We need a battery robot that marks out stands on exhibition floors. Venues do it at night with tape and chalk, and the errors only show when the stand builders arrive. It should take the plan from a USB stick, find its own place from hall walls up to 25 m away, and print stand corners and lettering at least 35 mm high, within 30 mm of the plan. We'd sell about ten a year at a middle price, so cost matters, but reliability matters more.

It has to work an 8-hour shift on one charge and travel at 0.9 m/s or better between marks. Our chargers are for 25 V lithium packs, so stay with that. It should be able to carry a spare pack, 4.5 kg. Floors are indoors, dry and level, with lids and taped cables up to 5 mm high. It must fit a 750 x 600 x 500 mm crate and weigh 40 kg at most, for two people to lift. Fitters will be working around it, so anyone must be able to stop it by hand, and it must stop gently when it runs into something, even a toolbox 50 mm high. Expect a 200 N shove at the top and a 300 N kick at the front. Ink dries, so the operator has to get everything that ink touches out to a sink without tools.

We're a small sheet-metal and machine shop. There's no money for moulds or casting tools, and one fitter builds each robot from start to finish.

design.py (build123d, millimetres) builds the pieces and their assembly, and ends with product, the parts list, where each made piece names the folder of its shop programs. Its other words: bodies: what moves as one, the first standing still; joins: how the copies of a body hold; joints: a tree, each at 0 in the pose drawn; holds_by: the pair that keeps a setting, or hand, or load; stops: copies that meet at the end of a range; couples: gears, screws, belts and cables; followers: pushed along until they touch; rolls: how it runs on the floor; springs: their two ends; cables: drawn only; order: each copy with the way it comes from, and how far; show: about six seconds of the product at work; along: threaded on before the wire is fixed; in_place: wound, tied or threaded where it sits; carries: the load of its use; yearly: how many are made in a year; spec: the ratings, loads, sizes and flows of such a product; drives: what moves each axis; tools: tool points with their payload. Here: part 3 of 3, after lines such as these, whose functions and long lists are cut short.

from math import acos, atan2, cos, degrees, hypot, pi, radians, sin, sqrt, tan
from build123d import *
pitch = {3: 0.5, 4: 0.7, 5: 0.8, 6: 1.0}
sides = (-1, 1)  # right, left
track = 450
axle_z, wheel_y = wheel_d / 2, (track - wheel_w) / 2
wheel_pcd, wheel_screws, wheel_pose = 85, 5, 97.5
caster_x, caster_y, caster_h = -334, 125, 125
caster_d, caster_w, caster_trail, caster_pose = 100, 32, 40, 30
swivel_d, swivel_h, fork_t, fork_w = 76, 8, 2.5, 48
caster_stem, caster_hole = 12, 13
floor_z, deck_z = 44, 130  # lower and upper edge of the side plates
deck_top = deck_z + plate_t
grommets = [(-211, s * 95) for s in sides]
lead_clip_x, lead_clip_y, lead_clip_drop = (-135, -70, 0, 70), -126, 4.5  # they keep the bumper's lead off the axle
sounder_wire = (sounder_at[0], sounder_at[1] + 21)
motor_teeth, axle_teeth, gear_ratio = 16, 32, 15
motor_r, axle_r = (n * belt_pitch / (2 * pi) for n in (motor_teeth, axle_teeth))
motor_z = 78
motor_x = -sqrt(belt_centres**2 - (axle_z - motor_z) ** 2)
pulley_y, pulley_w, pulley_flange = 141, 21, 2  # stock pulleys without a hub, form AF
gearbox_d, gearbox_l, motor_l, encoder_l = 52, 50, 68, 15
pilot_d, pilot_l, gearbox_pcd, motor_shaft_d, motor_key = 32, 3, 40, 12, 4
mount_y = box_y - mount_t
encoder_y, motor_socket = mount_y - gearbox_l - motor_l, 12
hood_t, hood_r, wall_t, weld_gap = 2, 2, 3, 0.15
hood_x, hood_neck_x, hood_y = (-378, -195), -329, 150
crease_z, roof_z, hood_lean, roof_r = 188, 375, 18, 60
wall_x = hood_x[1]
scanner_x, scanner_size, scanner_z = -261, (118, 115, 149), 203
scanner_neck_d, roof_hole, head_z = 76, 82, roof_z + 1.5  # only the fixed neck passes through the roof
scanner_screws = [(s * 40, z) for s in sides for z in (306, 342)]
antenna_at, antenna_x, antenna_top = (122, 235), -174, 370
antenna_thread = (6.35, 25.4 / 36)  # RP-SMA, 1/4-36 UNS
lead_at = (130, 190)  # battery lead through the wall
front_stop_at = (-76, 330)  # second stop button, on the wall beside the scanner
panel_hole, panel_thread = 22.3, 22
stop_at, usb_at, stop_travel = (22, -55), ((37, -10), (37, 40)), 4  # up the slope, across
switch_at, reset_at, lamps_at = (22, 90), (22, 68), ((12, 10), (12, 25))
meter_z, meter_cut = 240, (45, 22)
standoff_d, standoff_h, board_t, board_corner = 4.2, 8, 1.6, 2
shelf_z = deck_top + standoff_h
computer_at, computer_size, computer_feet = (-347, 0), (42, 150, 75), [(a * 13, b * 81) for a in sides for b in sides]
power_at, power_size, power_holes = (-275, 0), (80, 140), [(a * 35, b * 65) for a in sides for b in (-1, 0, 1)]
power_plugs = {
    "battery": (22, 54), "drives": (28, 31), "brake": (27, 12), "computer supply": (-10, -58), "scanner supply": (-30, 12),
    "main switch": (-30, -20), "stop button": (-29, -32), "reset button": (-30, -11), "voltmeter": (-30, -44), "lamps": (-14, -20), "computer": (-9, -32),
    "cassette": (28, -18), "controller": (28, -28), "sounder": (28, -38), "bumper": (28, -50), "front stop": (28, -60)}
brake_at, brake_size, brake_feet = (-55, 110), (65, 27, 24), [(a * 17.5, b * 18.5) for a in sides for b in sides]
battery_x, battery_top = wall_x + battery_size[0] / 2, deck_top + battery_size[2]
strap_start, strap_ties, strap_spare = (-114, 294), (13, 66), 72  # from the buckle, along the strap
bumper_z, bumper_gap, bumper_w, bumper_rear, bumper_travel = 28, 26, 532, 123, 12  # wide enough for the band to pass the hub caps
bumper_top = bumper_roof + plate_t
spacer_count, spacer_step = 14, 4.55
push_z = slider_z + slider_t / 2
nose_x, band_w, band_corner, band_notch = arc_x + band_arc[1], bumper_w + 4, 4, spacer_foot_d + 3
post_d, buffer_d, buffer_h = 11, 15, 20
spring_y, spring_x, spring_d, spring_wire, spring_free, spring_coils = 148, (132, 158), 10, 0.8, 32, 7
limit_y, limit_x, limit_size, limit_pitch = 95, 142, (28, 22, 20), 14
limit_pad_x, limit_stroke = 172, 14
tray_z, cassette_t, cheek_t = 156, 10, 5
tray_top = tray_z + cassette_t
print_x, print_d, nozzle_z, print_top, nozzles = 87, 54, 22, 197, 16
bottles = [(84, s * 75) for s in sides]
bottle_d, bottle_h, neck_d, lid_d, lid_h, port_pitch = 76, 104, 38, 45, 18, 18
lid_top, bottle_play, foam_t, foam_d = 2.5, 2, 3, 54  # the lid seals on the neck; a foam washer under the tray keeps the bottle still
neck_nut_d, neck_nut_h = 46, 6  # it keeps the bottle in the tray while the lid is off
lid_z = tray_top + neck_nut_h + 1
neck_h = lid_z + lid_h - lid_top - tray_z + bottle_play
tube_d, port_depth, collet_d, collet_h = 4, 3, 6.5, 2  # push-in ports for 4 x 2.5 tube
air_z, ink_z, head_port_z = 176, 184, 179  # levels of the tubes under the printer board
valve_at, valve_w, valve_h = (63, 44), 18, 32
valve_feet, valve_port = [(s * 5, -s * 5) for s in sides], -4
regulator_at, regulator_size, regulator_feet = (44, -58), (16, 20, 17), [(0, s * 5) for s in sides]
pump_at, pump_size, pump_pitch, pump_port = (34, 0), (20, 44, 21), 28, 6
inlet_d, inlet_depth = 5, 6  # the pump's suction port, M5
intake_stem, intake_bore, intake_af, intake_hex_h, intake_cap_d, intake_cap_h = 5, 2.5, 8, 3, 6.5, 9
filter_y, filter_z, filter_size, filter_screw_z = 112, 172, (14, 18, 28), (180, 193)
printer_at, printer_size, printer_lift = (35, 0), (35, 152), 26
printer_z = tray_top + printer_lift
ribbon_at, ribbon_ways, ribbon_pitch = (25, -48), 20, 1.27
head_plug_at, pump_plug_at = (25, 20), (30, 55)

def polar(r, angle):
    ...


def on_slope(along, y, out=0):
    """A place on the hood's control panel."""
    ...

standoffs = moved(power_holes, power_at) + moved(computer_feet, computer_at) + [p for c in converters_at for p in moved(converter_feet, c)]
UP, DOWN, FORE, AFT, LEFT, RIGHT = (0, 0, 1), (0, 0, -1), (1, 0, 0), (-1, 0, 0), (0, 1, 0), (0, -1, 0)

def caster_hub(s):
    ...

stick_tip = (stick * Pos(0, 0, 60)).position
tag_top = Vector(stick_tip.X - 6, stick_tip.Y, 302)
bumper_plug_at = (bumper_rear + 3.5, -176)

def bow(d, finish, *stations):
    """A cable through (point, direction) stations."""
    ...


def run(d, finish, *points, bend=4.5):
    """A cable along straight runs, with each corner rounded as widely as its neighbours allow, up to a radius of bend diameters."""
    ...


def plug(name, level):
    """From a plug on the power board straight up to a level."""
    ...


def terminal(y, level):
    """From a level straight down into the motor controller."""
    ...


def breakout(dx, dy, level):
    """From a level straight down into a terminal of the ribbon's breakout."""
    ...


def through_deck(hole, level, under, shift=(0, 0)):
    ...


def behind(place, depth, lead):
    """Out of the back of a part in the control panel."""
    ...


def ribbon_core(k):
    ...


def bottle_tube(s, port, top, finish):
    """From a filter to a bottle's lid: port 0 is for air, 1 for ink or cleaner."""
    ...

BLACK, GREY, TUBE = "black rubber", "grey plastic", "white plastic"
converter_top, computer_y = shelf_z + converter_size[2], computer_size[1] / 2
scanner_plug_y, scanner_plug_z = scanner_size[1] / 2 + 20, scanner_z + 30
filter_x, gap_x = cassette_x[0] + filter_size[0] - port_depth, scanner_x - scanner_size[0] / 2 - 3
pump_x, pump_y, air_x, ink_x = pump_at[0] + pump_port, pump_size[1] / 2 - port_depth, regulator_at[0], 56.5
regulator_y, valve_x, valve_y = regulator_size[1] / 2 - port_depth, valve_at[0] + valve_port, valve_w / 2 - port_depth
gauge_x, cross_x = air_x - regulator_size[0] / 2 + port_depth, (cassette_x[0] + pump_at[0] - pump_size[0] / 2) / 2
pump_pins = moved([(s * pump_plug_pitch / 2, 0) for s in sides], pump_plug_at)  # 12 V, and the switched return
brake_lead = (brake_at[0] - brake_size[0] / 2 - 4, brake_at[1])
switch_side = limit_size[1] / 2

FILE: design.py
# Supply rails
#   battery     25 V (21 to 29.4), 29 Ah, own protection; battery lead 2 x 2.5 mm2 to the power board, 15 A fuse
#   main        behind relay K1 (16 A), whose coil the main switch closes; a 5 A fuse feeds both converters and the next two rails
#   control     0.75 A fuse: stop circuit, bumper loop, voltmeter, lamp, sounder and the controller's logic, so the encoders count through every stop
#   print       0.75 A fuse on the power board, ahead of the breakout and the ribbon; the printer board makes 12 V and 5 V of it
#   drives      behind K2 and K3 in series (16 A each); 12 A peak, 2 x 2.5 mm2. K3 closes first, 150 ohms charge the controller, then K2 closes
#   12 V 5 A    computer converter to the computer;  24 V 2 A  scanner converter to the scanner
# Stops
#   stop buttons, wired in series: one contact of either drops K3 and the latch K4, the other K2; all stay out until the reset button is pressed. A stop also shuts the head's valves.
#               K3's back contact puts the brake resistor across the drives: 0.3 m from full speed, and 64 W if the robot is pushed at 1 m/s.
#               The computer reads the link between K2 and K3; if that stays live after a stop, a contact has welded, and it sends no more heartbeat
#   watchdog    a retriggered monostable, which drops K3 and K4 0.2 s after the computer's last pulse
#   bumper      both switches in series, to the controller's forward-stop input and to the computer. The controller brakes at peak current and
#               stays stopped until the computer clears it; reverse is free. The 10 mm after the switches open stop the robot from 0.25 m/s,
#               to which the computer slows it near all that the scanner sees
# Motors (3.2 A, 6 A peak) and encoders: the controller's two channels, one lead each; at rest it holds them by their encoders.
# Scanner, controller, antenna, USB sockets, stop circuit: the computer's ports.
# Printer: the computer sends each mark by RS-485 through breakout and ribbon to the printer board's processor, which fires one column of
#   valves at each trigger pulse of the controller (every 2.8 mm) and switches the pump.
# Air: the pump draws free air through the intake filter and blows it into the regulator, which holds both bottles at 0.4 bar: its outlet feeds
#   the right one and its gauge port the left one, each through its twin filter. The left tube crosses between the pump and the cassette's back.
# Each lead but the pump's two wires is drawn as one sheath, with two cores or more. Those to the hood have 300 mm to spare, tied up inside it, and are drawn direct
cables = [
    run(7, BLACK, (battery_x - 15, *lead_at), (power_at[0] + power_plugs["battery"][0], *lead_at), *plug("battery", lead_at[1])[::-1]),
    run(6, BLACK, *plug("drives", 180), *through_deck(grommets[1], 180, 108, (-1.5, -4)), *terminal(55, 108)),
    run(4, BLACK, *plug("brake", 165), (-232, 30, 165), (-232, 76, 165), *through_deck(grommets[1], 165, 109, (-5, 2)), (*brake_lead, 109), (*brake_lead, floor_z + brake_size[2] / 2 + 6)),
    run(3, BLACK, *plug("cassette", 172), (-224, 10, 172), *through_deck(grommets[1], 172, 118, (4.5, -1)), *breakout(-4, 26, 118)),
    run(4, GREY, (computer_at[0], computer_y, 196), (computer_at[0], 100, 196), *through_deck(grommets[1], 196, 116, (1.5, 4.5)), *breakout(4, 32, 116)),
    run(3, BLACK, *plug("controller", 198), *through_deck(grommets[0], 198, 118, (4.5, 2.5)), *terminal(-43, 118)),
    run(3, GREY, *terminal(0, 92)[::-1], *breakout(0, -30, 92)),
    *[run(5, BLACK, (motor_x + 9, s * (encoder_y + motor_socket), motor_z + 30), *terminal(s * (encoder_y + motor_socket), motor_z + 30)) for s in sides],
    *[run(4, GREY, (motor_x + 11, s * (encoder_y - encoder_l / 2), motor_z + 26), *terminal(s * (encoder_y - encoder_l / 2), motor_z + 26)) for s in sides],
    run(4, GREY, (computer_at[0], -computer_y, 192), (computer_at[0], -96, 192), *through_deck(grommets[0], 192, 112, (-2, 3)), *terminal(-55, 112)),
    run(
        3, BLACK, *plug("bumper", 174), (-211, -60, 174), *through_deck(grommets[0], 174, 118, (2.5, -2.5)), (-165, lead_clip_y, deck_z - lead_clip_drop), (88, lead_clip_y, deck_z - lead_clip_drop),
        (bumper_rear + 1, lead_clip_y, bumper_top + 5.5), (bumper_rear + 1, bumper_plug_at[1] + 8, bumper_top + 5.5)),
    run(2, "red plastic", (bumper_rear + 1, bumper_plug_at[1] + 8, bumper_top + 2), (bumper_rear + 1, -160, bumper_top + 2), (115, -148, bumper_top + 1), (115, -126, 50), (limit_x - 8, -126, 50), (limit_x - 8, -limit_y - switch_side, 50)),
    run(2, "red plastic", (limit_x - 8, switch_side - limit_y, 50), (limit_x - 8, limit_y - switch_side, 50)),
    run(3, BLACK, *plug("sounder", 168), *through_deck(grommets[0], 168, 114, (-2.5, -2.5)), (*sounder_wire, 114), (*sounder_wire, deck_top)),
    run(4, BLACK, *plug("computer supply", 182), (-283, -100, 182), (-283, -100, converter_top)),
    run(4, BLACK, (-277, -124, converter_top), (-277, -124, 182), (-336, -112, 182), (-336, -computer_y, 182)),
    run(4, BLACK, *plug("scanner supply", 181), (-283, 100, 181), (-283, 100, converter_top)),
    run(5, BLACK, (-265, 112, converter_top), (-265, 112, 200), (scanner_x, 112, scanner_plug_z), (scanner_x, scanner_plug_y, scanner_plug_z)),
    run(5, "green plastic", (scanner_x, -scanner_plug_y, scanner_plug_z), (scanner_x, -105, scanner_plug_z), (-355, -105, 206), (-355, -computer_y, 206)),
    run(3, BLACK, (wall_x - 9, *antenna_at), (-225, *antenna_at), (computer_at[0], 100, 205), (computer_at[0], computer_y, 205)),
    run(3, GREY, (computer_at[0] + computer_size[0] / 2, power_plugs["computer"][1], 188), *plug("computer", 188)[::-1]),
    *[run(4, GREY, *behind(p, 22, 5.7), (computer_at[0] + 15, p[1], shelf_z + computer_size[2] + 6)) for p in usb_at],
    run(3, "red plastic", *behind(stop_at, 38, 8), (-316, -68, 224), (-314, -68, 178), *plug("stop button", 178)[::-1]),
    run(3, "red plastic", (wall_x - 38, *front_stop_at), (-247, *front_stop_at), (-247, front_stop_at[0], 202), *plug("front stop", 174)[::-1]),
    run(3, BLACK, *behind(switch_at, 18, 10), (-317, 76, 224), (-317, 76, 193), *plug("main switch", 193)[::-1]),
    run(3, BLACK, *behind(reset_at, 18, 10), (-311, 63, 224), (-311, 63, 187), *plug("reset button", 187)[::-1]),
    *[run(2, BLACK, *behind(p, 7, 10), (gap_x, p[1], 236), (gap_x, p[1], 172), *plug("lamps", 172)[::-1]) for p in lamps_at],
    run(2, BLACK, (hood_x[0] + 15, 0, meter_z), (gap_x, 0, meter_z), (gap_x, 0, 167), *plug("voltmeter", 167)[::-1]),
    *[ribbon_core(k) for k in range(ribbon_ways)],
    bow(7, BLACK, ((print_x, 0, print_top + 49), UP), ((59, 8, 273), (-1, 0.35, 0)), ((*head_plug_at, 236), DOWN), ((*head_plug_at, printer_z + board_t + 13), DOWN)),
    *[run(1.2, finish, (x, pump_size[1] / 2, 172), (x, y, 172), (x, y, printer_z)) for finish, (x, y) in zip(("red plastic", BLACK), pump_pins)],
    bottle_tube(-1, 0, 249, "#14607f plastic"), bottle_tube(-1, 1, 233, "#10344f plastic"), bottle_tube(1, 0, 240, BLACK), bottle_tube(1, 1, 223, TUBE),
    run(tube_d, TUBE, *[(x, y, air_z) for x, y in ((pump_x, -pump_y), (pump_x, -32), (air_x, -42), (air_x, regulator_at[1] + regulator_y))]),
    run(tube_d, TUBE, *[(x, y, air_z) for x, y in ((air_x, regulator_at[1] - regulator_y), (air_x, -filter_y), (filter_x, -filter_y))]),
    run(tube_d, TUBE, *[(x, y, air_z) for x, y in (
        (gauge_x, regulator_at[1]), (cross_x, regulator_at[1]), (cross_x, 26), (air_x, 62), (air_x, filter_y), (filter_x, filter_y))], bend=3.5),
    *[run(tube_d, TUBE, *[(x, y, ink_z) for x, y in (
        (filter_x, s * filter_y), (ink_x, s * filter_y), (ink_x, valve_at[1] + s * 28), (valve_x, valve_at[1] + s * 16), (valve_x, valve_at[1] + s * valve_y))]) for s in sides],
    run(tube_d, TUBE, *[(x, y, head_port_z) for x, y in ((valve_at[0] + valve_y, valve_at[1]), (print_x, valve_at[1]), (print_x, print_d / 2 + 2 - port_depth))]),
    bow(1, BLACK, (stick_tip + Vector(-1.5, 0, -1.5), (-0.6, 0, -1)), (tag_top, DOWN)),  # lanyard
]


# ---------------------------------------------------------------- product
def copies(name, count, first=1):
    return [f"{name}-{k}" for k in range(first, first + count)]


def of(s, *names):
    """The copies on one side; a (name, count) has so many a side."""
    return [c for n in names for name, count in [n if isinstance(n, tuple) else (n, 1)] for c in copies(name, count, 1 + count * (s > 0))]


def made(name, material, finish, **more):
    return {name: {"folder": name.lower().replace(" ", "_"), "material": material, "finish": finish, **more}}


def bought(name, what, finish=None, grams=None, material=None, **more):
    given = {"finish": finish, "grams": grams, "material": material}
    return {name: {"bought": what, **{k: v for k, v in given.items() if v}, **more}}


def thread(d, start, way, length, male=False, lead=None):
    return {"male": male, "d": d, "pitch": lead or pitch[d], "from": list(start), "to": list(Vector(start) + Vector(way) * length)}


def put(names, way=UP, travel=40, **more):
    return {"put": [names] if isinstance(names, str) else names, "from": list(way), "travel": travel, **more}


def group(name, first, *steps):
    return {"group": name, "steps": [{"put": [first] if isinstance(first, str) else first}, *steps]}


PLATE, SHEET, STAINLESS = "aluminium 6061-T6", "aluminium 5052-H32", "stainless steel 303"
BRIGHT, MATT = "aluminium", "#9a948f anodised aluminium"
WHEEL = "cast aluminium wheel 200 x 50 with bonded grey elastic tyre, 450 kg"
GEARMOTOR = "DC servo gearmotor 24 V 60 W 3000 rpm, planetary gearbox 15:1, 500-line encoder"

CASTER = "swivel castor 100 x 32, height 125, double ball race, stem M12, 100 kg"
SCANNER = "laser scanner 360 degrees 30 m, 24 V 15 W, with its own motor and encoder"
BATTERY = "lithium-ion battery 25 V 29 Ah with protection board, thermistor and plug"
STRAP = "lashing strap 25 mm with cam buckle"
STOP = "emergency stop switch 22 mm, latching, two normally closed contacts, 24 V 3 A"
USB, STICK = "USB A panel socket 22 mm with rubber lid", "USB memory stick with lanyard"
LIMIT = "long-stroke plunger switch, normally closed, opens at 2 of 14 mm stroke, 30 V 3 A"
HEAD = "drop-on-demand print head, 16 valves 12 V 0.5 W, with round plug, locating hole and 4 mm push-in port"
BOTTLE = "pressure bottle 400 ml with threaded collar, and lined swivel lid with dip tube and two 4 mm push-in ports"
VALVE = "three-way changeover valve with detents, push-in ports for 4 mm tube and brass inserts M3"
screws = {
    "ISO4762 M3x6": ("Controller screw", "Breakout screw", "Module screw", "Board screw"), "ISO4762 M3x12": ("Switch screw",), "ISO4762 M3x16": ("Pump screw", "Valve screw", "Regulator screw"),
    "ISO4762 M4x8": ("Resistor screw",), "ISO4762 M4x12": ("Rear screw", "Rail screw", "Tray screw", "Filter screw", "Clip screw"), "ISO4762 M4x16": ("Skid screw",), "ISO4762 M4x35": ("Bumper screw",),
    "ISO4762 M5x8": ("Sounder screw", "Bridge screw"), "ISO4762 M5x10": ("Bottom screw", "Hood screw"), "ISO4762 M5x12": ("Loop screw", "Cheek screw", "Back screw"),
    "ISO4762 M5x16": ("Housing screw", "Wall screw"), "ISO4762 M5x20": ("Tie screw", "Handle screw", "Leg screw"), "ISO4762 M5x25": ("Clamp screw",),
    "ISO4762 M6x10": ("Roof screw",), "ISO4762 M6x12": ("Buffer screw",), "ISO4762 M6x16": ("Wheel screw", "Post screw"), "ISO4762 M6x25": ("Mount screw",),
    "ISO10642 M5x16": ("Deck screw", "Gearbox screw"), "ISO10642 M5x20": ("Cap screw",), "ISO7380 M6x12": ("Scanner screw",), "ISO4026 M4x4": ("Set screw",),
    "ISO7089 M5": ("Hood washer",), "ISO7089 M6": ("Mount washer",), "ISO7089 M12": ("Caster washer",),
    "ISO4032 M4": ("Clip nut",), "ISO7040 M5": ("Wall nut",), "ISO7040 M12": ("Caster nut",), "ISO4035 M6x0.75": ("Switch nut",),
    "CLINCH M5": ("Ear nut",), "CLINCH M6": ("Roof nut",), "STANDOFF M3x8": ("Standoff",),
}
panel_way = list(on_slope(0, 0).z_axis.direction)
inward = [-v for v in panel_way]
key_way = (cos(radians(wheel_pose)), 0, sin(radians(wheel_pose)))
hand = {-1: "right", 1: "left"}
wheel_rpm, motor_torque, motor_peak, efficiency = 3000 / (gear_ratio * axle_teeth / motor_teeth), 0.19, 0.36, 0.78


def drive_steps(s):
    """One side plate with its bearings, axle, motor and belt."""
    out, inside, mount, name = (0, s, 0), (0, -s, 0), f"{hand[s].title()} motor mount-1", hand[s]
    rings, spacer_rings = list(zip(of(s, ("Bearing inner ring", 2)), of(s, ("Bearing outer ring", 2)))), of(s, ("Inner spacer", 2))
    return [
        group(f"{name} motor", mount, put(of(s, "Gearbox", "Gearbox shaft", "Motor", "Encoder"), inside), put(of(s, ("Gearbox screw", 4)), out), put(of(s, "Motor pulley"), out), put(of(s, "Set screw"), FORE, 50)),
        group(f"{name} bearings", of(s, "Bearing housing"), put(list(rings[1]), inside), put([spacer_rings[0], *of(s, "Outer spacer")], inside), put(list(rings[0]), inside), put(of(s, "Circlip"), inside, 10)),
        group(f"{name} axle", of(s, "Axle"), put(of(s, "Pulley key"), key_way, 10), put(of(s, "Axle pulley"), inside), put(of(s, ("Axle cap", 2))[0], inside), put(of(s, ("Cap screw", 2))[0], inside)),
        group(
            f"{name} side", of(s, "Side plate"), put(f"@{name} bearings", out), put(of(s, ("Housing screw", 4)), out), put(f"@{name} axle", inside, 110),
            put(f"@{name} motor", inside),
            {"put": of(s, "Belt"), "in_place": "wound"},  # it comes in on the motor pulley, and is slipped over the axle pulley
            put(of(s, ("Mount washer", 5)), out), put(of(s, ("Mount screw", 5)), out)),
    ]


def wheel_steps(s):
    """Hub and wheel; they cover the front tie's screw."""
    out = (0, s, 0)
    return [
        put(of(s, ("Inner spacer", 2))[1], out, 70), put(of(s, "Hub key"), key_way, 10), put(of(s, "Hub"), out, 70), put(of(s, ("Axle cap", 2))[1], out), put(of(s, ("Cap screw", 2))[1], out),
        put(of(s, "Wheel centre", "Tyre"), out, 70), put(of(s, ("Wheel screw", wheel_screws)), out, 50)]


product = {
    "name": "Floor marking robot",
    "yearly": 10,
    "pieces": {
        **made("Deck", PLATE, BRIGHT), **made("Side plate", PLATE, MATT), **made("Bottom plate", PLATE, BRIGHT), **made("Rear plate", PLATE, BRIGHT), **made("Front plate", PLATE, MATT),
        **made("Cross tie", PLATE, BRIGHT), **made("Caster plate", PLATE, BRIGHT), **made("Battery rail", PLATE, BRIGHT), **made("Carrying loop", PLATE, BRIGHT),
        **made("Right motor mount", PLATE, BRIGHT), **made("Left motor mount", PLATE, BRIGHT), **made("Bearing housing", PLATE, BRIGHT),
        **made("Axle", STAINLESS, "stainless steel"), **made("Inner spacer", STAINLESS, "stainless steel"), **made("Outer spacer", PLATE, BRIGHT),
        **made("Hub", PLATE, BRIGHT), **made("Axle cap", PLATE, BRIGHT),
        **made("Hood", SHEET, BRIGHT), **made("Hood back", SHEET, BRIGHT), **made("Tower wall", SHEET, BRIGHT), **made("Electronics tray", SHEET, BRIGHT),
        **made("Power board", "FR4", "green plastic"), **made("Printer board", "FR4", "green plastic"),
        **made("Bumper top", PLATE, BRIGHT), **made("Bumper bottom", PLATE, BRIGHT), **made("Bumper spacer", PLATE, BRIGHT), **made("Bumper post", PLATE, BRIGHT),
        **made("Bumper slider", "ABS", "black plastic"), **made("Bumper band", "foam", BLACK), **made("Spring block", PLATE, BRIGHT), **made("Bumper spring", "stainless steel 304", "stainless steel"),
        **made("Cassette tray", PLATE, BRIGHT), **made("Head clamp", PLATE, BRIGHT), **made("Cassette cheek", PLATE, BRIGHT), **made("Cassette handle", PLATE, BRIGHT),
        **made("Cassette back", PLATE, BRIGHT), **made("Cassette pin", STAINLESS, "stainless steel"), **made("Cassette leg", PLATE, BRIGHT), **made("Head skid", "acetal (POM)", "black plastic"),
        **{name: {"bought": size, "finish": "blackened steel" if name == "Wheel screw" else "zinc steel"} for size, names in screws.items() for name in names},
        **bought("Bearing inner ring", "BEARING 6004"), **bought("Bearing outer ring", "BEARING 6004"), **bought("Head dowel", "ISO2338 4x12"),
        **bought("Wheel centre", WHEEL, "#5c5a58 paint", 750, "aluminium A380"), **bought("Tyre", WHEEL, "#8e9092 rubber", 1000, "rubber NR"),
        **bought("Gearbox", GEARMOTOR, "steel", 520, threads=[thread(5, (*polar(gearbox_pcd / 2, a), 0), DOWN, 11) for a in (45, 135, 225, 315)]),
        **bought("Gearbox shaft", GEARMOTOR, "steel", 30), **bought("Motor", GEARMOTOR, "black paint", 620), **bought("Encoder", GEARMOTOR, "black plastic", 30),
        **bought("Motor pulley", "timing pulley 16-5M-15, form AF without hub, 21 wide, bore 12 with keyway", BRIGHT, 20, PLATE, threads=[thread(4, (motor_r - 2.7, 0, pulley_w / 2), AFT, 4)]),
        **bought("Axle pulley", "timing pulley 32-5M-15, without hub or flanges, 21 wide, bore 20 with keyway", BRIGHT, 85, PLATE), **bought("Belt", "toothed belt 435-5M-15", BLACK, 25, "rubber CR"),
        **bought("Pulley key", "parallel key DIN 6885 A 6x6x16", "steel", material="steel C45"), **bought("Hub key", "parallel key DIN 6885 A 6x6x36", "steel", material="steel C45"),
        **bought("Circlip", "circlip DIN 472 42x1.75", "blackened steel", material="spring steel", flexible=True),
        **bought("Caster swivel", CASTER, "zinc steel", 170, threads=[thread(caster_stem, (0, 0, 28), DOWN, 27, True, 1.75)]), **bought("Caster fork", CASTER, "zinc steel", 290),
        **bought("Caster axle", CASTER, "zinc steel", 35), **bought("Caster wheel", CASTER, "#6a7078 plastic", 110, "PP"), **bought("Caster tyre", CASTER, "#6d6a6a rubber", 85, "TPE"),
        **bought("Scanner", SCANNER, "#2f6fb0 paint", 2200, threads=[thread(6, (wall_x - wall_t - scanner_x, y, z - scanner_z), AFT, 12) for y, z in scanner_screws]),
        **bought("Scanner head", SCANNER, "#3d4046 plastic", 190), **bought("Scanner lens", SCANNER, "#0a1014 plastic", 10),
        **bought("Computer", "fanless box computer 12 V 15 W with wireless link, two serial ports and isolated 24 V inputs and outputs", "black anodised aluminium", 600),
        **bought("Computer converter", "DC-DC converter 18-36 V to 12 V 60 W", "black anodised aluminium", 110), **bought("Scanner converter", "DC-DC converter 18-36 V to 24 V 50 W", "black anodised aluminium", 110),
        **bought("Motor controller", "two-channel DC servo controller 10-36 V, 2 x 10 A, with logic supply, encoder inputs, latching forward-stop input and trigger output", "black anodised aluminium", 320),
        **bought("Brake resistor", "aluminium-housed resistor 2.2 ohms 100 W, wire-ended", BRIGHT, 115),
        **bought("Ribbon breakout", "breakout module, latched boxed header 2 x 10 to spring terminals, with keyed ribbon plug", "green plastic", 35),
        **bought("Battery", BATTERY, "#262628 plastic", 4450), **bought("Battery socket", BATTERY, "#d9d2c5 plastic", 5), **bought("Battery plug", BATTERY, "black plastic", 20),
        **bought("Strap", STRAP, "black fabric", 15, "fabric"), **bought("Strap eye", STRAP, "black fabric", 5, "fabric"), **bought("Cam buckle", STRAP, "zinc steel", 50),
        **bought("Strap bridge", "footman loop for 25 mm webbing", "stainless steel", material="stainless steel 304"), **bought("Strap tie", "cable tie 3.6 x 100", "black plastic", material="PA6"),
        **bought("Antenna", "rod antenna 2.4 GHz with angled RP-SMA bulkhead socket", "black plastic", 25, threads=[thread(antenna_thread[0], (0, 0, 0), DOWN, 9, True, antenna_thread[1])]),
        **bought("Antenna nut", "RP-SMA panel nut 1/4-36", "brass", material="brass C360", threads=[thread(antenna_thread[0], (0, 0, 0), UP, 2.4, False, antenna_thread[1])]),
        **bought("Sounder", "flat warning sounder 24 V 0.5 W", "black plastic", 15),
        **bought("Deck grommet", "snap bushing for an 18 hole in 5 mm plate", "black plastic", material="PA6"), **bought("Wall grommet", "snap bushing for a 22 hole in 3 mm sheet", "black plastic", material="PA6"),
        **bought("Ribbon grommet", "oblong snap bushing for a 13 x 39 slot in 5 mm plate", "black plastic", material="PA6"), **bought("Tube clip", "P-clip for 4 mm tube", "white plastic", material="PA6"),
        **bought("Cable clip", "self-adhesive cable clip 13 x 13 for leads to 4 mm", "black plastic", material="PA6"),
        **bought("Stop switch", STOP, "black plastic", 30, threads=[thread(panel_thread, (0, 0, 0), DOWN, 14, True, 1)]), **bought("Stop button", STOP, "#b0201e plastic", 10),
        **bought("USB socket", USB, "black plastic", 15, threads=[thread(panel_thread, (0, 0, 0), DOWN, 14, True, 1)]), **bought("USB flap", USB, "#3a3c40 rubber", 3, "rubber EPDM"),
        **bought("Panel nut", "panel nut M22x1", "black plastic", 2, threads=[thread(panel_thread, (0, 0, 0), UP, 4, False, 1)]),
        **bought("USB stick", STICK, "#0a9be0 plastic", 9), **bought("Stick eye", STICK, "chrome", 2), **bought("Stick tag", STICK, "#3a3c40 plastic", 1),
        **bought("Main switch", "toggle switch 30 V 5 A, bush M6x0.75", "chrome", 5, threads=[thread(6, (0, 0, -hood_t), UP, 8, True, 0.75)]),
        **bought("Reset button", "momentary push switch 30 V 1 A, bush M6x0.75", "black plastic", 4, threads=[thread(6, (0, 0, -hood_t), UP, 8, True, 0.75)]),
        **bought("Mode lamp", "LED 5", "green plastic"), **bought("Voltmeter", "snap-in panel voltmeter 5-30 V, cut-out 45 x 22", "black plastic", 15),
        **bought("Bumper switch", LIMIT, "black plastic", 12, threads=[thread(3, (0, s * limit_pitch / 2, 0), DOWN, 8) for s in sides]), **bought("Switch plunger", LIMIT, "white plastic", 1),
        **bought("Bumper plug", "two-pole keyed connector 3 A with adhesive base", "#c8401e plastic", 2),
        **bought("Rubber buffer", "rubber buffer 15 x 20, M6 stud and M6 socket", BLACK, 12, "rubber NR", threads=[thread(6, (0, 0, 0), DOWN, 12, True), thread(6, (0, 0, buffer_h), DOWN, 8)]),
        **bought("Print head", HEAD, "stainless steel", 750), **bought("Head plug", HEAD, "chrome", 30), **bought("Plug boot", HEAD, BLACK, 2),
        **bought("Bottle", BOTTLE, "white plastic", 45, "HDPE", threads=[thread(neck_d, (0, 0, neck_h), DOWN, neck_h - bottle_play - cassette_t + 3, True, 3)]),
        **bought("Bottle nut", BOTTLE, "#d8d4c4 plastic", 3, "PP", threads=[thread(neck_d, (0, 0, 0), UP, neck_nut_h, False, 3)]),
        **bought("Bottle lid", BOTTLE, "#d8d4c4 plastic", 15, "PP", threads=[thread(neck_d, (0, 0, 0), UP, lid_h - lid_top, False, 3)]),
        **bought("Bottle washer", "self-adhesive EPDM foam washer 39 x 54 x 3", BLACK, material="foam"),
        **bought("Flush valve", VALVE, "#d6c06a plastic", 20, threads=[thread(3, (*p, 0), UP, 8) for p in valve_feet]), **bought("Valve knob", VALVE, "black plastic", 3),
        **bought(
            "Air regulator", "relief regulator 0.2 to 0.5 bar, with a bleed that vents the line when the pump stops, push-in ports for 4 mm tube: inlet, outlet and full-flow gauge port",
            "black anodised aluminium", 15, threads=[thread(3, (*p, 0), UP, 7.5) for p in regulator_feet]),
        **bought(
            "Air pump", "diaphragm air pump 12 V 3 W, 0.5 bar, 2 l/min, one chamber with an M5 inlet and a push-in outlet for 4 mm tube", "black plastic", 45,
            threads=[*[thread(3, (0, s * pump_pitch / 2, 0), UP, 8) for s in sides], thread(inlet_d, (pump_port, pump_size[1] / 2, air_z - tray_top), RIGHT, inlet_depth)]),
        **bought("Intake filter", "sintered bronze air intake filter and silencer M5, 40 micron", "brass", 3, threads=[thread(inlet_d, (0, 0, 0), DOWN, intake_stem, True)]),
        **bought("Twin filter", "twin filter block 25 micron, with push-in ports for 4 mm tube and brass inserts M4", "black plastic", 10, threads=[thread(4, (0, 0, z - filter_z), FORE, 9) for z in filter_screw_z]),
        **bought("Ball catch", "spring ball plunger M6 x 14, 20 N, with locking patch", "stainless steel", 2, threads=[thread(6, (0, 0, -1.1), DOWN, 14, True)]),
        **bought("Board pillar", "hexagon pillar M3 x 26, male and female", "brass", 5, threads=[thread(3, (0, 0, 0), DOWN, 6, True), thread(3, (0, 0, printer_lift), DOWN, 8)]),
        **bought("Ribbon header", "boxed header 2 x 10 with keyed ribbon plug", "black plastic", 6), **bought("Head header", "boxed header 2 x 10 with keyed crimp plug", "black plastic", 6),
    },
    "bodies": {
        "frame": ["Deck-1"],
        **{f"{hand[s]} wheel": of(s, "Axle", "Pulley key", "Hub key", "Axle pulley", "Hub", "Wheel centre", "Tyre", ("Axle cap", 2), ("Cap screw", 2), ("Inner spacer", 2), ("Bearing inner ring", 2), ("Wheel screw", wheel_screws)) for s in sides},
        **{f"{hand[s]} motor": of(s, "Gearbox shaft", "Motor pulley", "Set screw") for s in sides},
        **{f"{hand[s]} fork": of(s, "Caster fork", "Caster axle") for s in sides},
        **{f"{hand[s]} caster wheel": of(s, "Caster wheel", "Caster tyre") for s in sides},
        **{f"{hand[s]} plunger": of(s, "Switch plunger") for s in sides},
        "scanner head": ["Scanner head-1", "Scanner lens-1"],
        "bumper": ["Bumper slider-1", "Bumper band-1"],
        "stop button": ["Stop button-1"],
        "front stop button": ["Stop button-2"],
        "valve knob": ["Valve knob-1"],
    },
    # The screws of wheels, gearboxes, pulleys and bumper go in with thread locker too, which only the axles' list as a join
    "joins": [
        ["Hood-1", "Hood back-1", "weld"],  # TIG, an outside corner seam
        ["Bumper band-1", "Bumper slider-1", "glue"],
        ["Bumper plug-1", "Bumper top-1", "glue"],
        ["Print head-1", "Head clamp-1", "clamp"],
        ["Print head-1", "Cassette tray-1", "clamp"],
        ["Head dowel-1", "Cassette tray-1", "press"],
        *[[c, "Cassette tray-1", "glue"] for c in copies("Bottle washer", 2)],  # they stay when a bottle is taken out to be rinsed
        ["Voltmeter-1", "Hood back-1", "snap"],
        ["Wall grommet-1", "Tower wall-1", "snap"],
        *[[c, "Deck-1", "snap"] for c in [*copies("Deck grommet", 2), "Ribbon grommet-1"]],
        *[[c, "Deck-1", "glue"] for c in copies("Cable clip", len(lead_clip_x))],
        *[[c, *of(s, "Axle"), "glue"] for s in sides for c in of(s, ("Cap screw", 2))],  # thread locker
        ["Battery socket-1", "Battery-1", "glue"],  # part of the pack as sold, set in its case
        *[[*of(s, "USB flap", "USB socket"), "glue"] for s in sides],  # part of the socket as sold, on a rubber tether
        ["USB stick-1", "USB socket-2", "press"],  # plugged in, and held by the socket's springs
        ["Strap eye-1", "Tower wall-1", "tie"],  # a loop of webbing, sewn shut round the wall's web
        ["Strap-1", "Strap bridge-1", "tie"],
        *[[c, "Strap-1", "tie"] for c in copies("Strap tie", len(strap_ties))],
        *[[c, "Hood back-1", "glue"] for c in copies("Mode lamp", 2)],
        *[[c, "Deck-1", "press"] for c in copies("Cassette pin", 2)],
        *[[c, "Tower wall-1", "press"] for c in copies("Roof nut", 2)],
        *[[c, "Electronics tray-1", "press"] for c in copies("Ear nut", 2) + copies("Standoff", len(standoffs))],
        *[[c, "Printer board-1", "solder"] for c in ("Ribbon header-1", "Head header-1")],
    ],
    "joints": [
        *[{"name": f"{hand[s]} wheel", "type": "hinge", "on": "frame", "moves": f"{hand[s]} wheel", "at": [0, s * track / 2, axle_z], "axis": LEFT} for s in sides],
        *[{"name": f"{hand[s]} motor", "type": "hinge", "on": "frame", "moves": f"{hand[s]} motor", "at": [motor_x, s * mount_y, motor_z], "axis": LEFT} for s in sides],
        *[{"name": f"{hand[s]} swivel", "type": "hinge", "on": "frame", "moves": f"{hand[s]} fork", "at": [caster_x, s * caster_y, caster_h - swivel_h], "axis": UP} for s in sides],
        *[{"name": f"{hand[s]} caster wheel", "type": "hinge", "on": f"{hand[s]} fork", "moves": f"{hand[s]} caster wheel", "at": list(caster_hub(s).position), "axis": [*polar(1, caster_pose + 90), 0]} for s in sides],
        {"name": "scanner", "type": "hinge", "on": "frame", "moves": "scanner head", "at": [scanner_x, 0, head_z], "axis": UP},
        {"name": "bumper", "type": "slide", "on": "frame", "moves": "bumper", "at": [nose_x, 0, push_z], "axis": AFT, "range": [0, bumper_travel]},
        *[{"name": f"{hand[s]} switch", "type": "slide", "on": "frame", "moves": f"{hand[s]} plunger", "at": [limit_pad_x, s * limit_y, push_z], "axis": AFT, "range": [0, limit_stroke]} for s in sides],
        {"name": "stop button", "type": "slide", "on": "frame", "moves": "stop button", "at": list(on_slope(*stop_at).position), "axis": inward, "range": [0, stop_travel], "holds_by": ["Stop switch-1", "Stop button-1"]},
        {"name": "front stop button", "type": "slide", "on": "frame", "moves": "front stop button", "at": [wall_x, *front_stop_at], "axis": AFT, "range": [0, stop_travel], "holds_by": ["Stop switch-2", "Stop button-2"]},
        {"name": "flush valve", "type": "hinge", "on": "frame", "moves": "valve knob", "at": [*valve_at, tray_top + valve_h], "axis": UP, "range": [0, 90], "holds_by": ["Flush valve-1", "Valve knob-1"]},
    ],
    "stops": [{"joint": "bumper", "at": end, "between": ["Bumper slider-1", f"Bumper spacer-{spacer_count // 2}"]} for end in (0, bumper_travel)],
    "couples": [{"follows": f"{hand[s]} motor", "drive": f"{hand[s]} wheel", "between": of(s, "Motor pulley", "Axle pulley"), "belt": of(s, "Belt")[0]} for s in sides],
    "followers": [{"joint": f"{hand[s]} switch", "between": [*of(s, "Switch plunger"), "Bumper slider-1"], "toward": -1} for s in sides],
    "springs": [{"copy": of(s, "Bumper spring")[0], "from": ["frame", [spring_x[0], s * spring_y, push_z]], "to": ["bumper", [spring_x[1], s * spring_y, push_z]]} for s in sides],
    "drives": [
        *[{"joint": f"{hand[s]} wheel", "by": of(s, "Gearbox", "Gearbox shaft"), "rated": round(motor_torque * 3000 / wheel_rpm * efficiency, 1), "peak": round(motor_peak * 3000 / wheel_rpm * efficiency, 1), "speed": round(6 * wheel_rpm)} for s in sides],
        {"joint": "scanner", "by": ["Scanner-1", "Scanner head-1"], "rated": 0.02, "peak": 0.05, "speed": 3600},
    ],
    "tools": [{"on": "Print head-1", "at": [print_x, 0, nozzle_z], "payload_kg": 0.8}],  # ink and cleaner, which lie in the bottles beside the head
    "rolls": {"along": FORE, "wheels": [[f"{hand[s]} wheel", of(s, "Tyre")[0]] for s in sides] + [[f"{hand[s]} caster wheel", of(s, "Caster tyre")[0]] for s in sides]},
    "carries": [{"on": ["Deck-1"], "newtons": 45}],  # a second battery, between the rails ahead of the first
    "cables": cables,
    "order": [
        *drive_steps(-1), *drive_steps(1),
        group(
            "deck", "Deck-1", put(copies("Cassette pin", 2)), put(copies("Battery rail", 2)), put(copies("Rail screw", 4), DOWN), put("Carrying loop-1"), put(copies("Loop screw", 2), DOWN),
            put([*copies("Deck grommet", 2), "Ribbon grommet-1"]), put(copies("Cable clip", len(lead_clip_x)), DOWN), put("Sounder-1"), put(copies("Sounder screw", 2)), put("Front plate-1", DOWN), put(copies("Deck screw", 2, 9))),
        group(
            "wall", "Tower wall-1", put(copies("Roof nut", 2), DOWN, 15), put("Wall grommet-1", FORE), put("Antenna-1", FORE), put("Antenna nut-1", AFT),
            {"put": ["Strap eye-1"], "in_place": "threaded"}, put("Cam buckle-1", FORE)),  # its free end goes through both slots, and is sewn on the bench
        group(
            "tray", "Electronics tray-1", put(copies("Standoff", len(standoffs)), DOWN), put("Ear nut-1", LEFT, 10), put("Ear nut-2", RIGHT, 10),
            put("Power board-1"), put("Computer-1"), put(["Computer converter-1", "Scanner converter-1"]), put(copies("Module screw", len(standoffs)))),
        group(
            "hood", "Hood-1", put("Hood back-1", AFT, 60), put(["Stop switch-1", "Stop button-1"], panel_way, 50), *[put(of(s, "USB socket", "USB flap"), panel_way) for s in sides],
            put(copies("Panel nut", 3), inward), put(["Main switch-1", "Reset button-1"], inward), put(copies("Switch nut", 2), panel_way), put(copies("Mode lamp", 2), inward), put("Voltmeter-1", AFT)),
        group("slider", "Bumper slider-1", put("Bumper band-1", FORE), put(copies("Bumper spring", 2), AFT), put(copies("Spring block", 2), AFT)),
        group(
            "bumper top", "Bumper top-1", put(copies("Bumper post", 3)), put(copies("Post screw", 3), DOWN), put(copies("Rubber buffer", 3)), put("Bumper plug-1"),
            *[put(of(s, "Bumper switch", "Switch plunger"), DOWN) for s in sides], put(copies("Switch screw", 4))),
        group("bumper", "Bumper bottom-1", put(copies("Bumper spacer", spacer_count)), put("@slider"), put("@bumper top"), put(copies("Bumper screw", spacer_count + 4), UP, 45)),
        group("printer board", "Printer board-1", put(["Ribbon header-1", "Head header-1"])),
        group("back", "Cassette back-1", put(copies("Twin filter", 2), FORE), put(copies("Filter screw", 4), AFT), put(copies("Tube clip", 2), FORE), put(copies("Clip screw", 2), AFT), put(copies("Clip nut", 2), FORE)),
        group(
            "cassette", "Cassette tray-1", put("Head dowel-1", FORE), put("Cassette handle-1"), put(copies("Handle screw", 2), DOWN), put("Air pump-1"), put(copies("Pump screw", 2), DOWN),
            put(["Flush valve-1", "Valve knob-1"]), put(copies("Valve screw", 2), DOWN), put("Air regulator-1"), put(copies("Regulator screw", 2), DOWN),
            put(copies("Cassette leg", 2), DOWN), put(copies("Leg screw", 2)), put("Intake filter-1", LEFT, 10), put("@back", AFT), put(copies("Back screw", 2), AFT),
            put(copies("Board pillar", 4)), put("@printer board"), put(copies("Board screw", 4)),
            put(["Print head-1", "Head plug-1", "Plug boot-1"], FORE, 70), put("Head clamp-1", FORE), put(copies("Clamp screw", 2), FORE),
            put(copies("Bottle washer", 2), DOWN), put(copies("Bottle", 2), DOWN), put(copies("Bottle nut", 2)), put(copies("Bottle lid", 2), UP, 145),
            *[step for s in sides for step in (put(of(s, "Cassette cheek"), (0, s, 0)), put(of(s, ("Cheek screw", 2)), (0, s, 0)))]),
        {"put": ["Bottom plate-1"]}, put("Head skid-1", DOWN), put(copies("Skid screw", 4)), put("Motor controller-1"), put(copies("Controller screw", 4)),
        put("Ribbon breakout-1"), put(copies("Breakout screw", 2)), put("Brake resistor-1"), put(copies("Resistor screw", 4)),
        put("@right side", UP, 100), put(of(-1, ("Bottom screw", 4)), DOWN), put(copies("Cross tie", 2), LEFT), put(of(-1, ("Tie screw", 2)), RIGHT),
        put("@left side", LEFT, 200), put(of(1, ("Bottom screw", 4)), DOWN), put(of(1, ("Tie screw", 2)), LEFT), put("Rear plate-1", AFT), put(copies("Rear screw", 4), AFT),
        group("upper", "@deck", put("@wall"), put(copies("Wall screw", 3), UP, 25), put(copies("Wall nut", 3), DOWN)),
        put("@upper", UP, 140), put(copies("Deck screw", 8)), put("Caster plate-1", DOWN),
        *[put(of(s, "Caster swivel", "Caster fork", "Caster axle", "Caster wheel", "Caster tyre"), DOWN, 35) for s in sides], put(copies("Caster washer", 2)), put(copies("Caster nut", 2)),
        *wheel_steps(-1), *wheel_steps(1),
        put("@bumper", FORE, 80), put(copies("Buffer screw", 3)),
        put("@tray", UP, 60), put(copies("Tray screw", 4)),
        put(["Scanner-1", "Scanner head-1", "Scanner lens-1"], RIGHT, 220, path=[[-3, 0, 0], [0, -220, 0]]), put(copies("Scanner screw", 4), FORE),
        put(["Stop switch-2", "Stop button-2"], FORE, 50), put("Panel nut-4", AFT),  # after the scanner, which slides in past their place
        put("@hood", UP, 300), put(copies("Roof screw", 2)), *[step for s in sides for step in (put(of(s, "Hood washer"), (0, s, 0)), put(of(s, "Hood screw"), (0, s, 0)))],
        put(["USB stick-1", "Stick eye-1", "Stick tag-1"], panel_way, 20),
        put("@cassette", UP, 155), put(copies("Ball catch", 2), AFT, 30),  # set until they bear in the grooves; from then on the cassette snaps off and on
        put(["Battery-1", "Battery socket-1", "Battery plug-1"], FORE, 83, path=[[83, 0, 0], [0, 0, 180]]),
        put("Strap bridge-1"), {"put": ["Strap-1"], "in_place": "threaded"}, put(copies("Bridge screw", 2)),  # the strap's eye slips over the bridge while that is loose
        {"put": copies("Strap tie", len(strap_ties)), "in_place": "tied"},
    ],
    "show": [
        {"move": {"scanner": 720, "right swivel": 180 - caster_pose, "left swivel": 180 - caster_pose}, "seconds": 1.2},
        {"move": {"roll": 600, "scanner": 2520}, "seconds": 3, "steady": True},
        {"move": {"bumper": bumper_travel, "roll": 600 + bumper_travel, "scanner": 2880}, "seconds": 0.6},
        {"move": {"bumper": 0, "roll": 560, "scanner": 3240}, "seconds": 0.6},
        {"move": {"stop button": stop_travel, "front stop button": stop_travel, "flush valve": 90, "scanner": 3600}, "seconds": 0.8},
    ],
    "spec": {"size": [666, 536, 425], "grams": 33000, "volts": 25, "watts": 85, "run_hours": 8, "loads": [
        {"on": "Hood-1", "newtons": 200, "way": FORE, "at": [hood_neck_x, 0, roof_z]},  # a hand's shove
        {"on": "Carrying loop-1", "newtons": 320, "way": UP}, {"on": "Cassette handle-1", "newtons": 100, "way": UP},
        {"on": "Bumper top-1", "newtons": 300, "way": AFT},  # a kick
    ], "flows": [  # from the intake filter to the air port in each bottle's lid
        {"of": "air", "bar": 0.4, "in": [pump_x, pump_size[1] / 2 + intake_hex_h, air_z], "out": [x - port_pitch / 2, y, lid_z + lid_h - lid_top / 2], "bore": 2} for x, y in bottles
    ]},
}
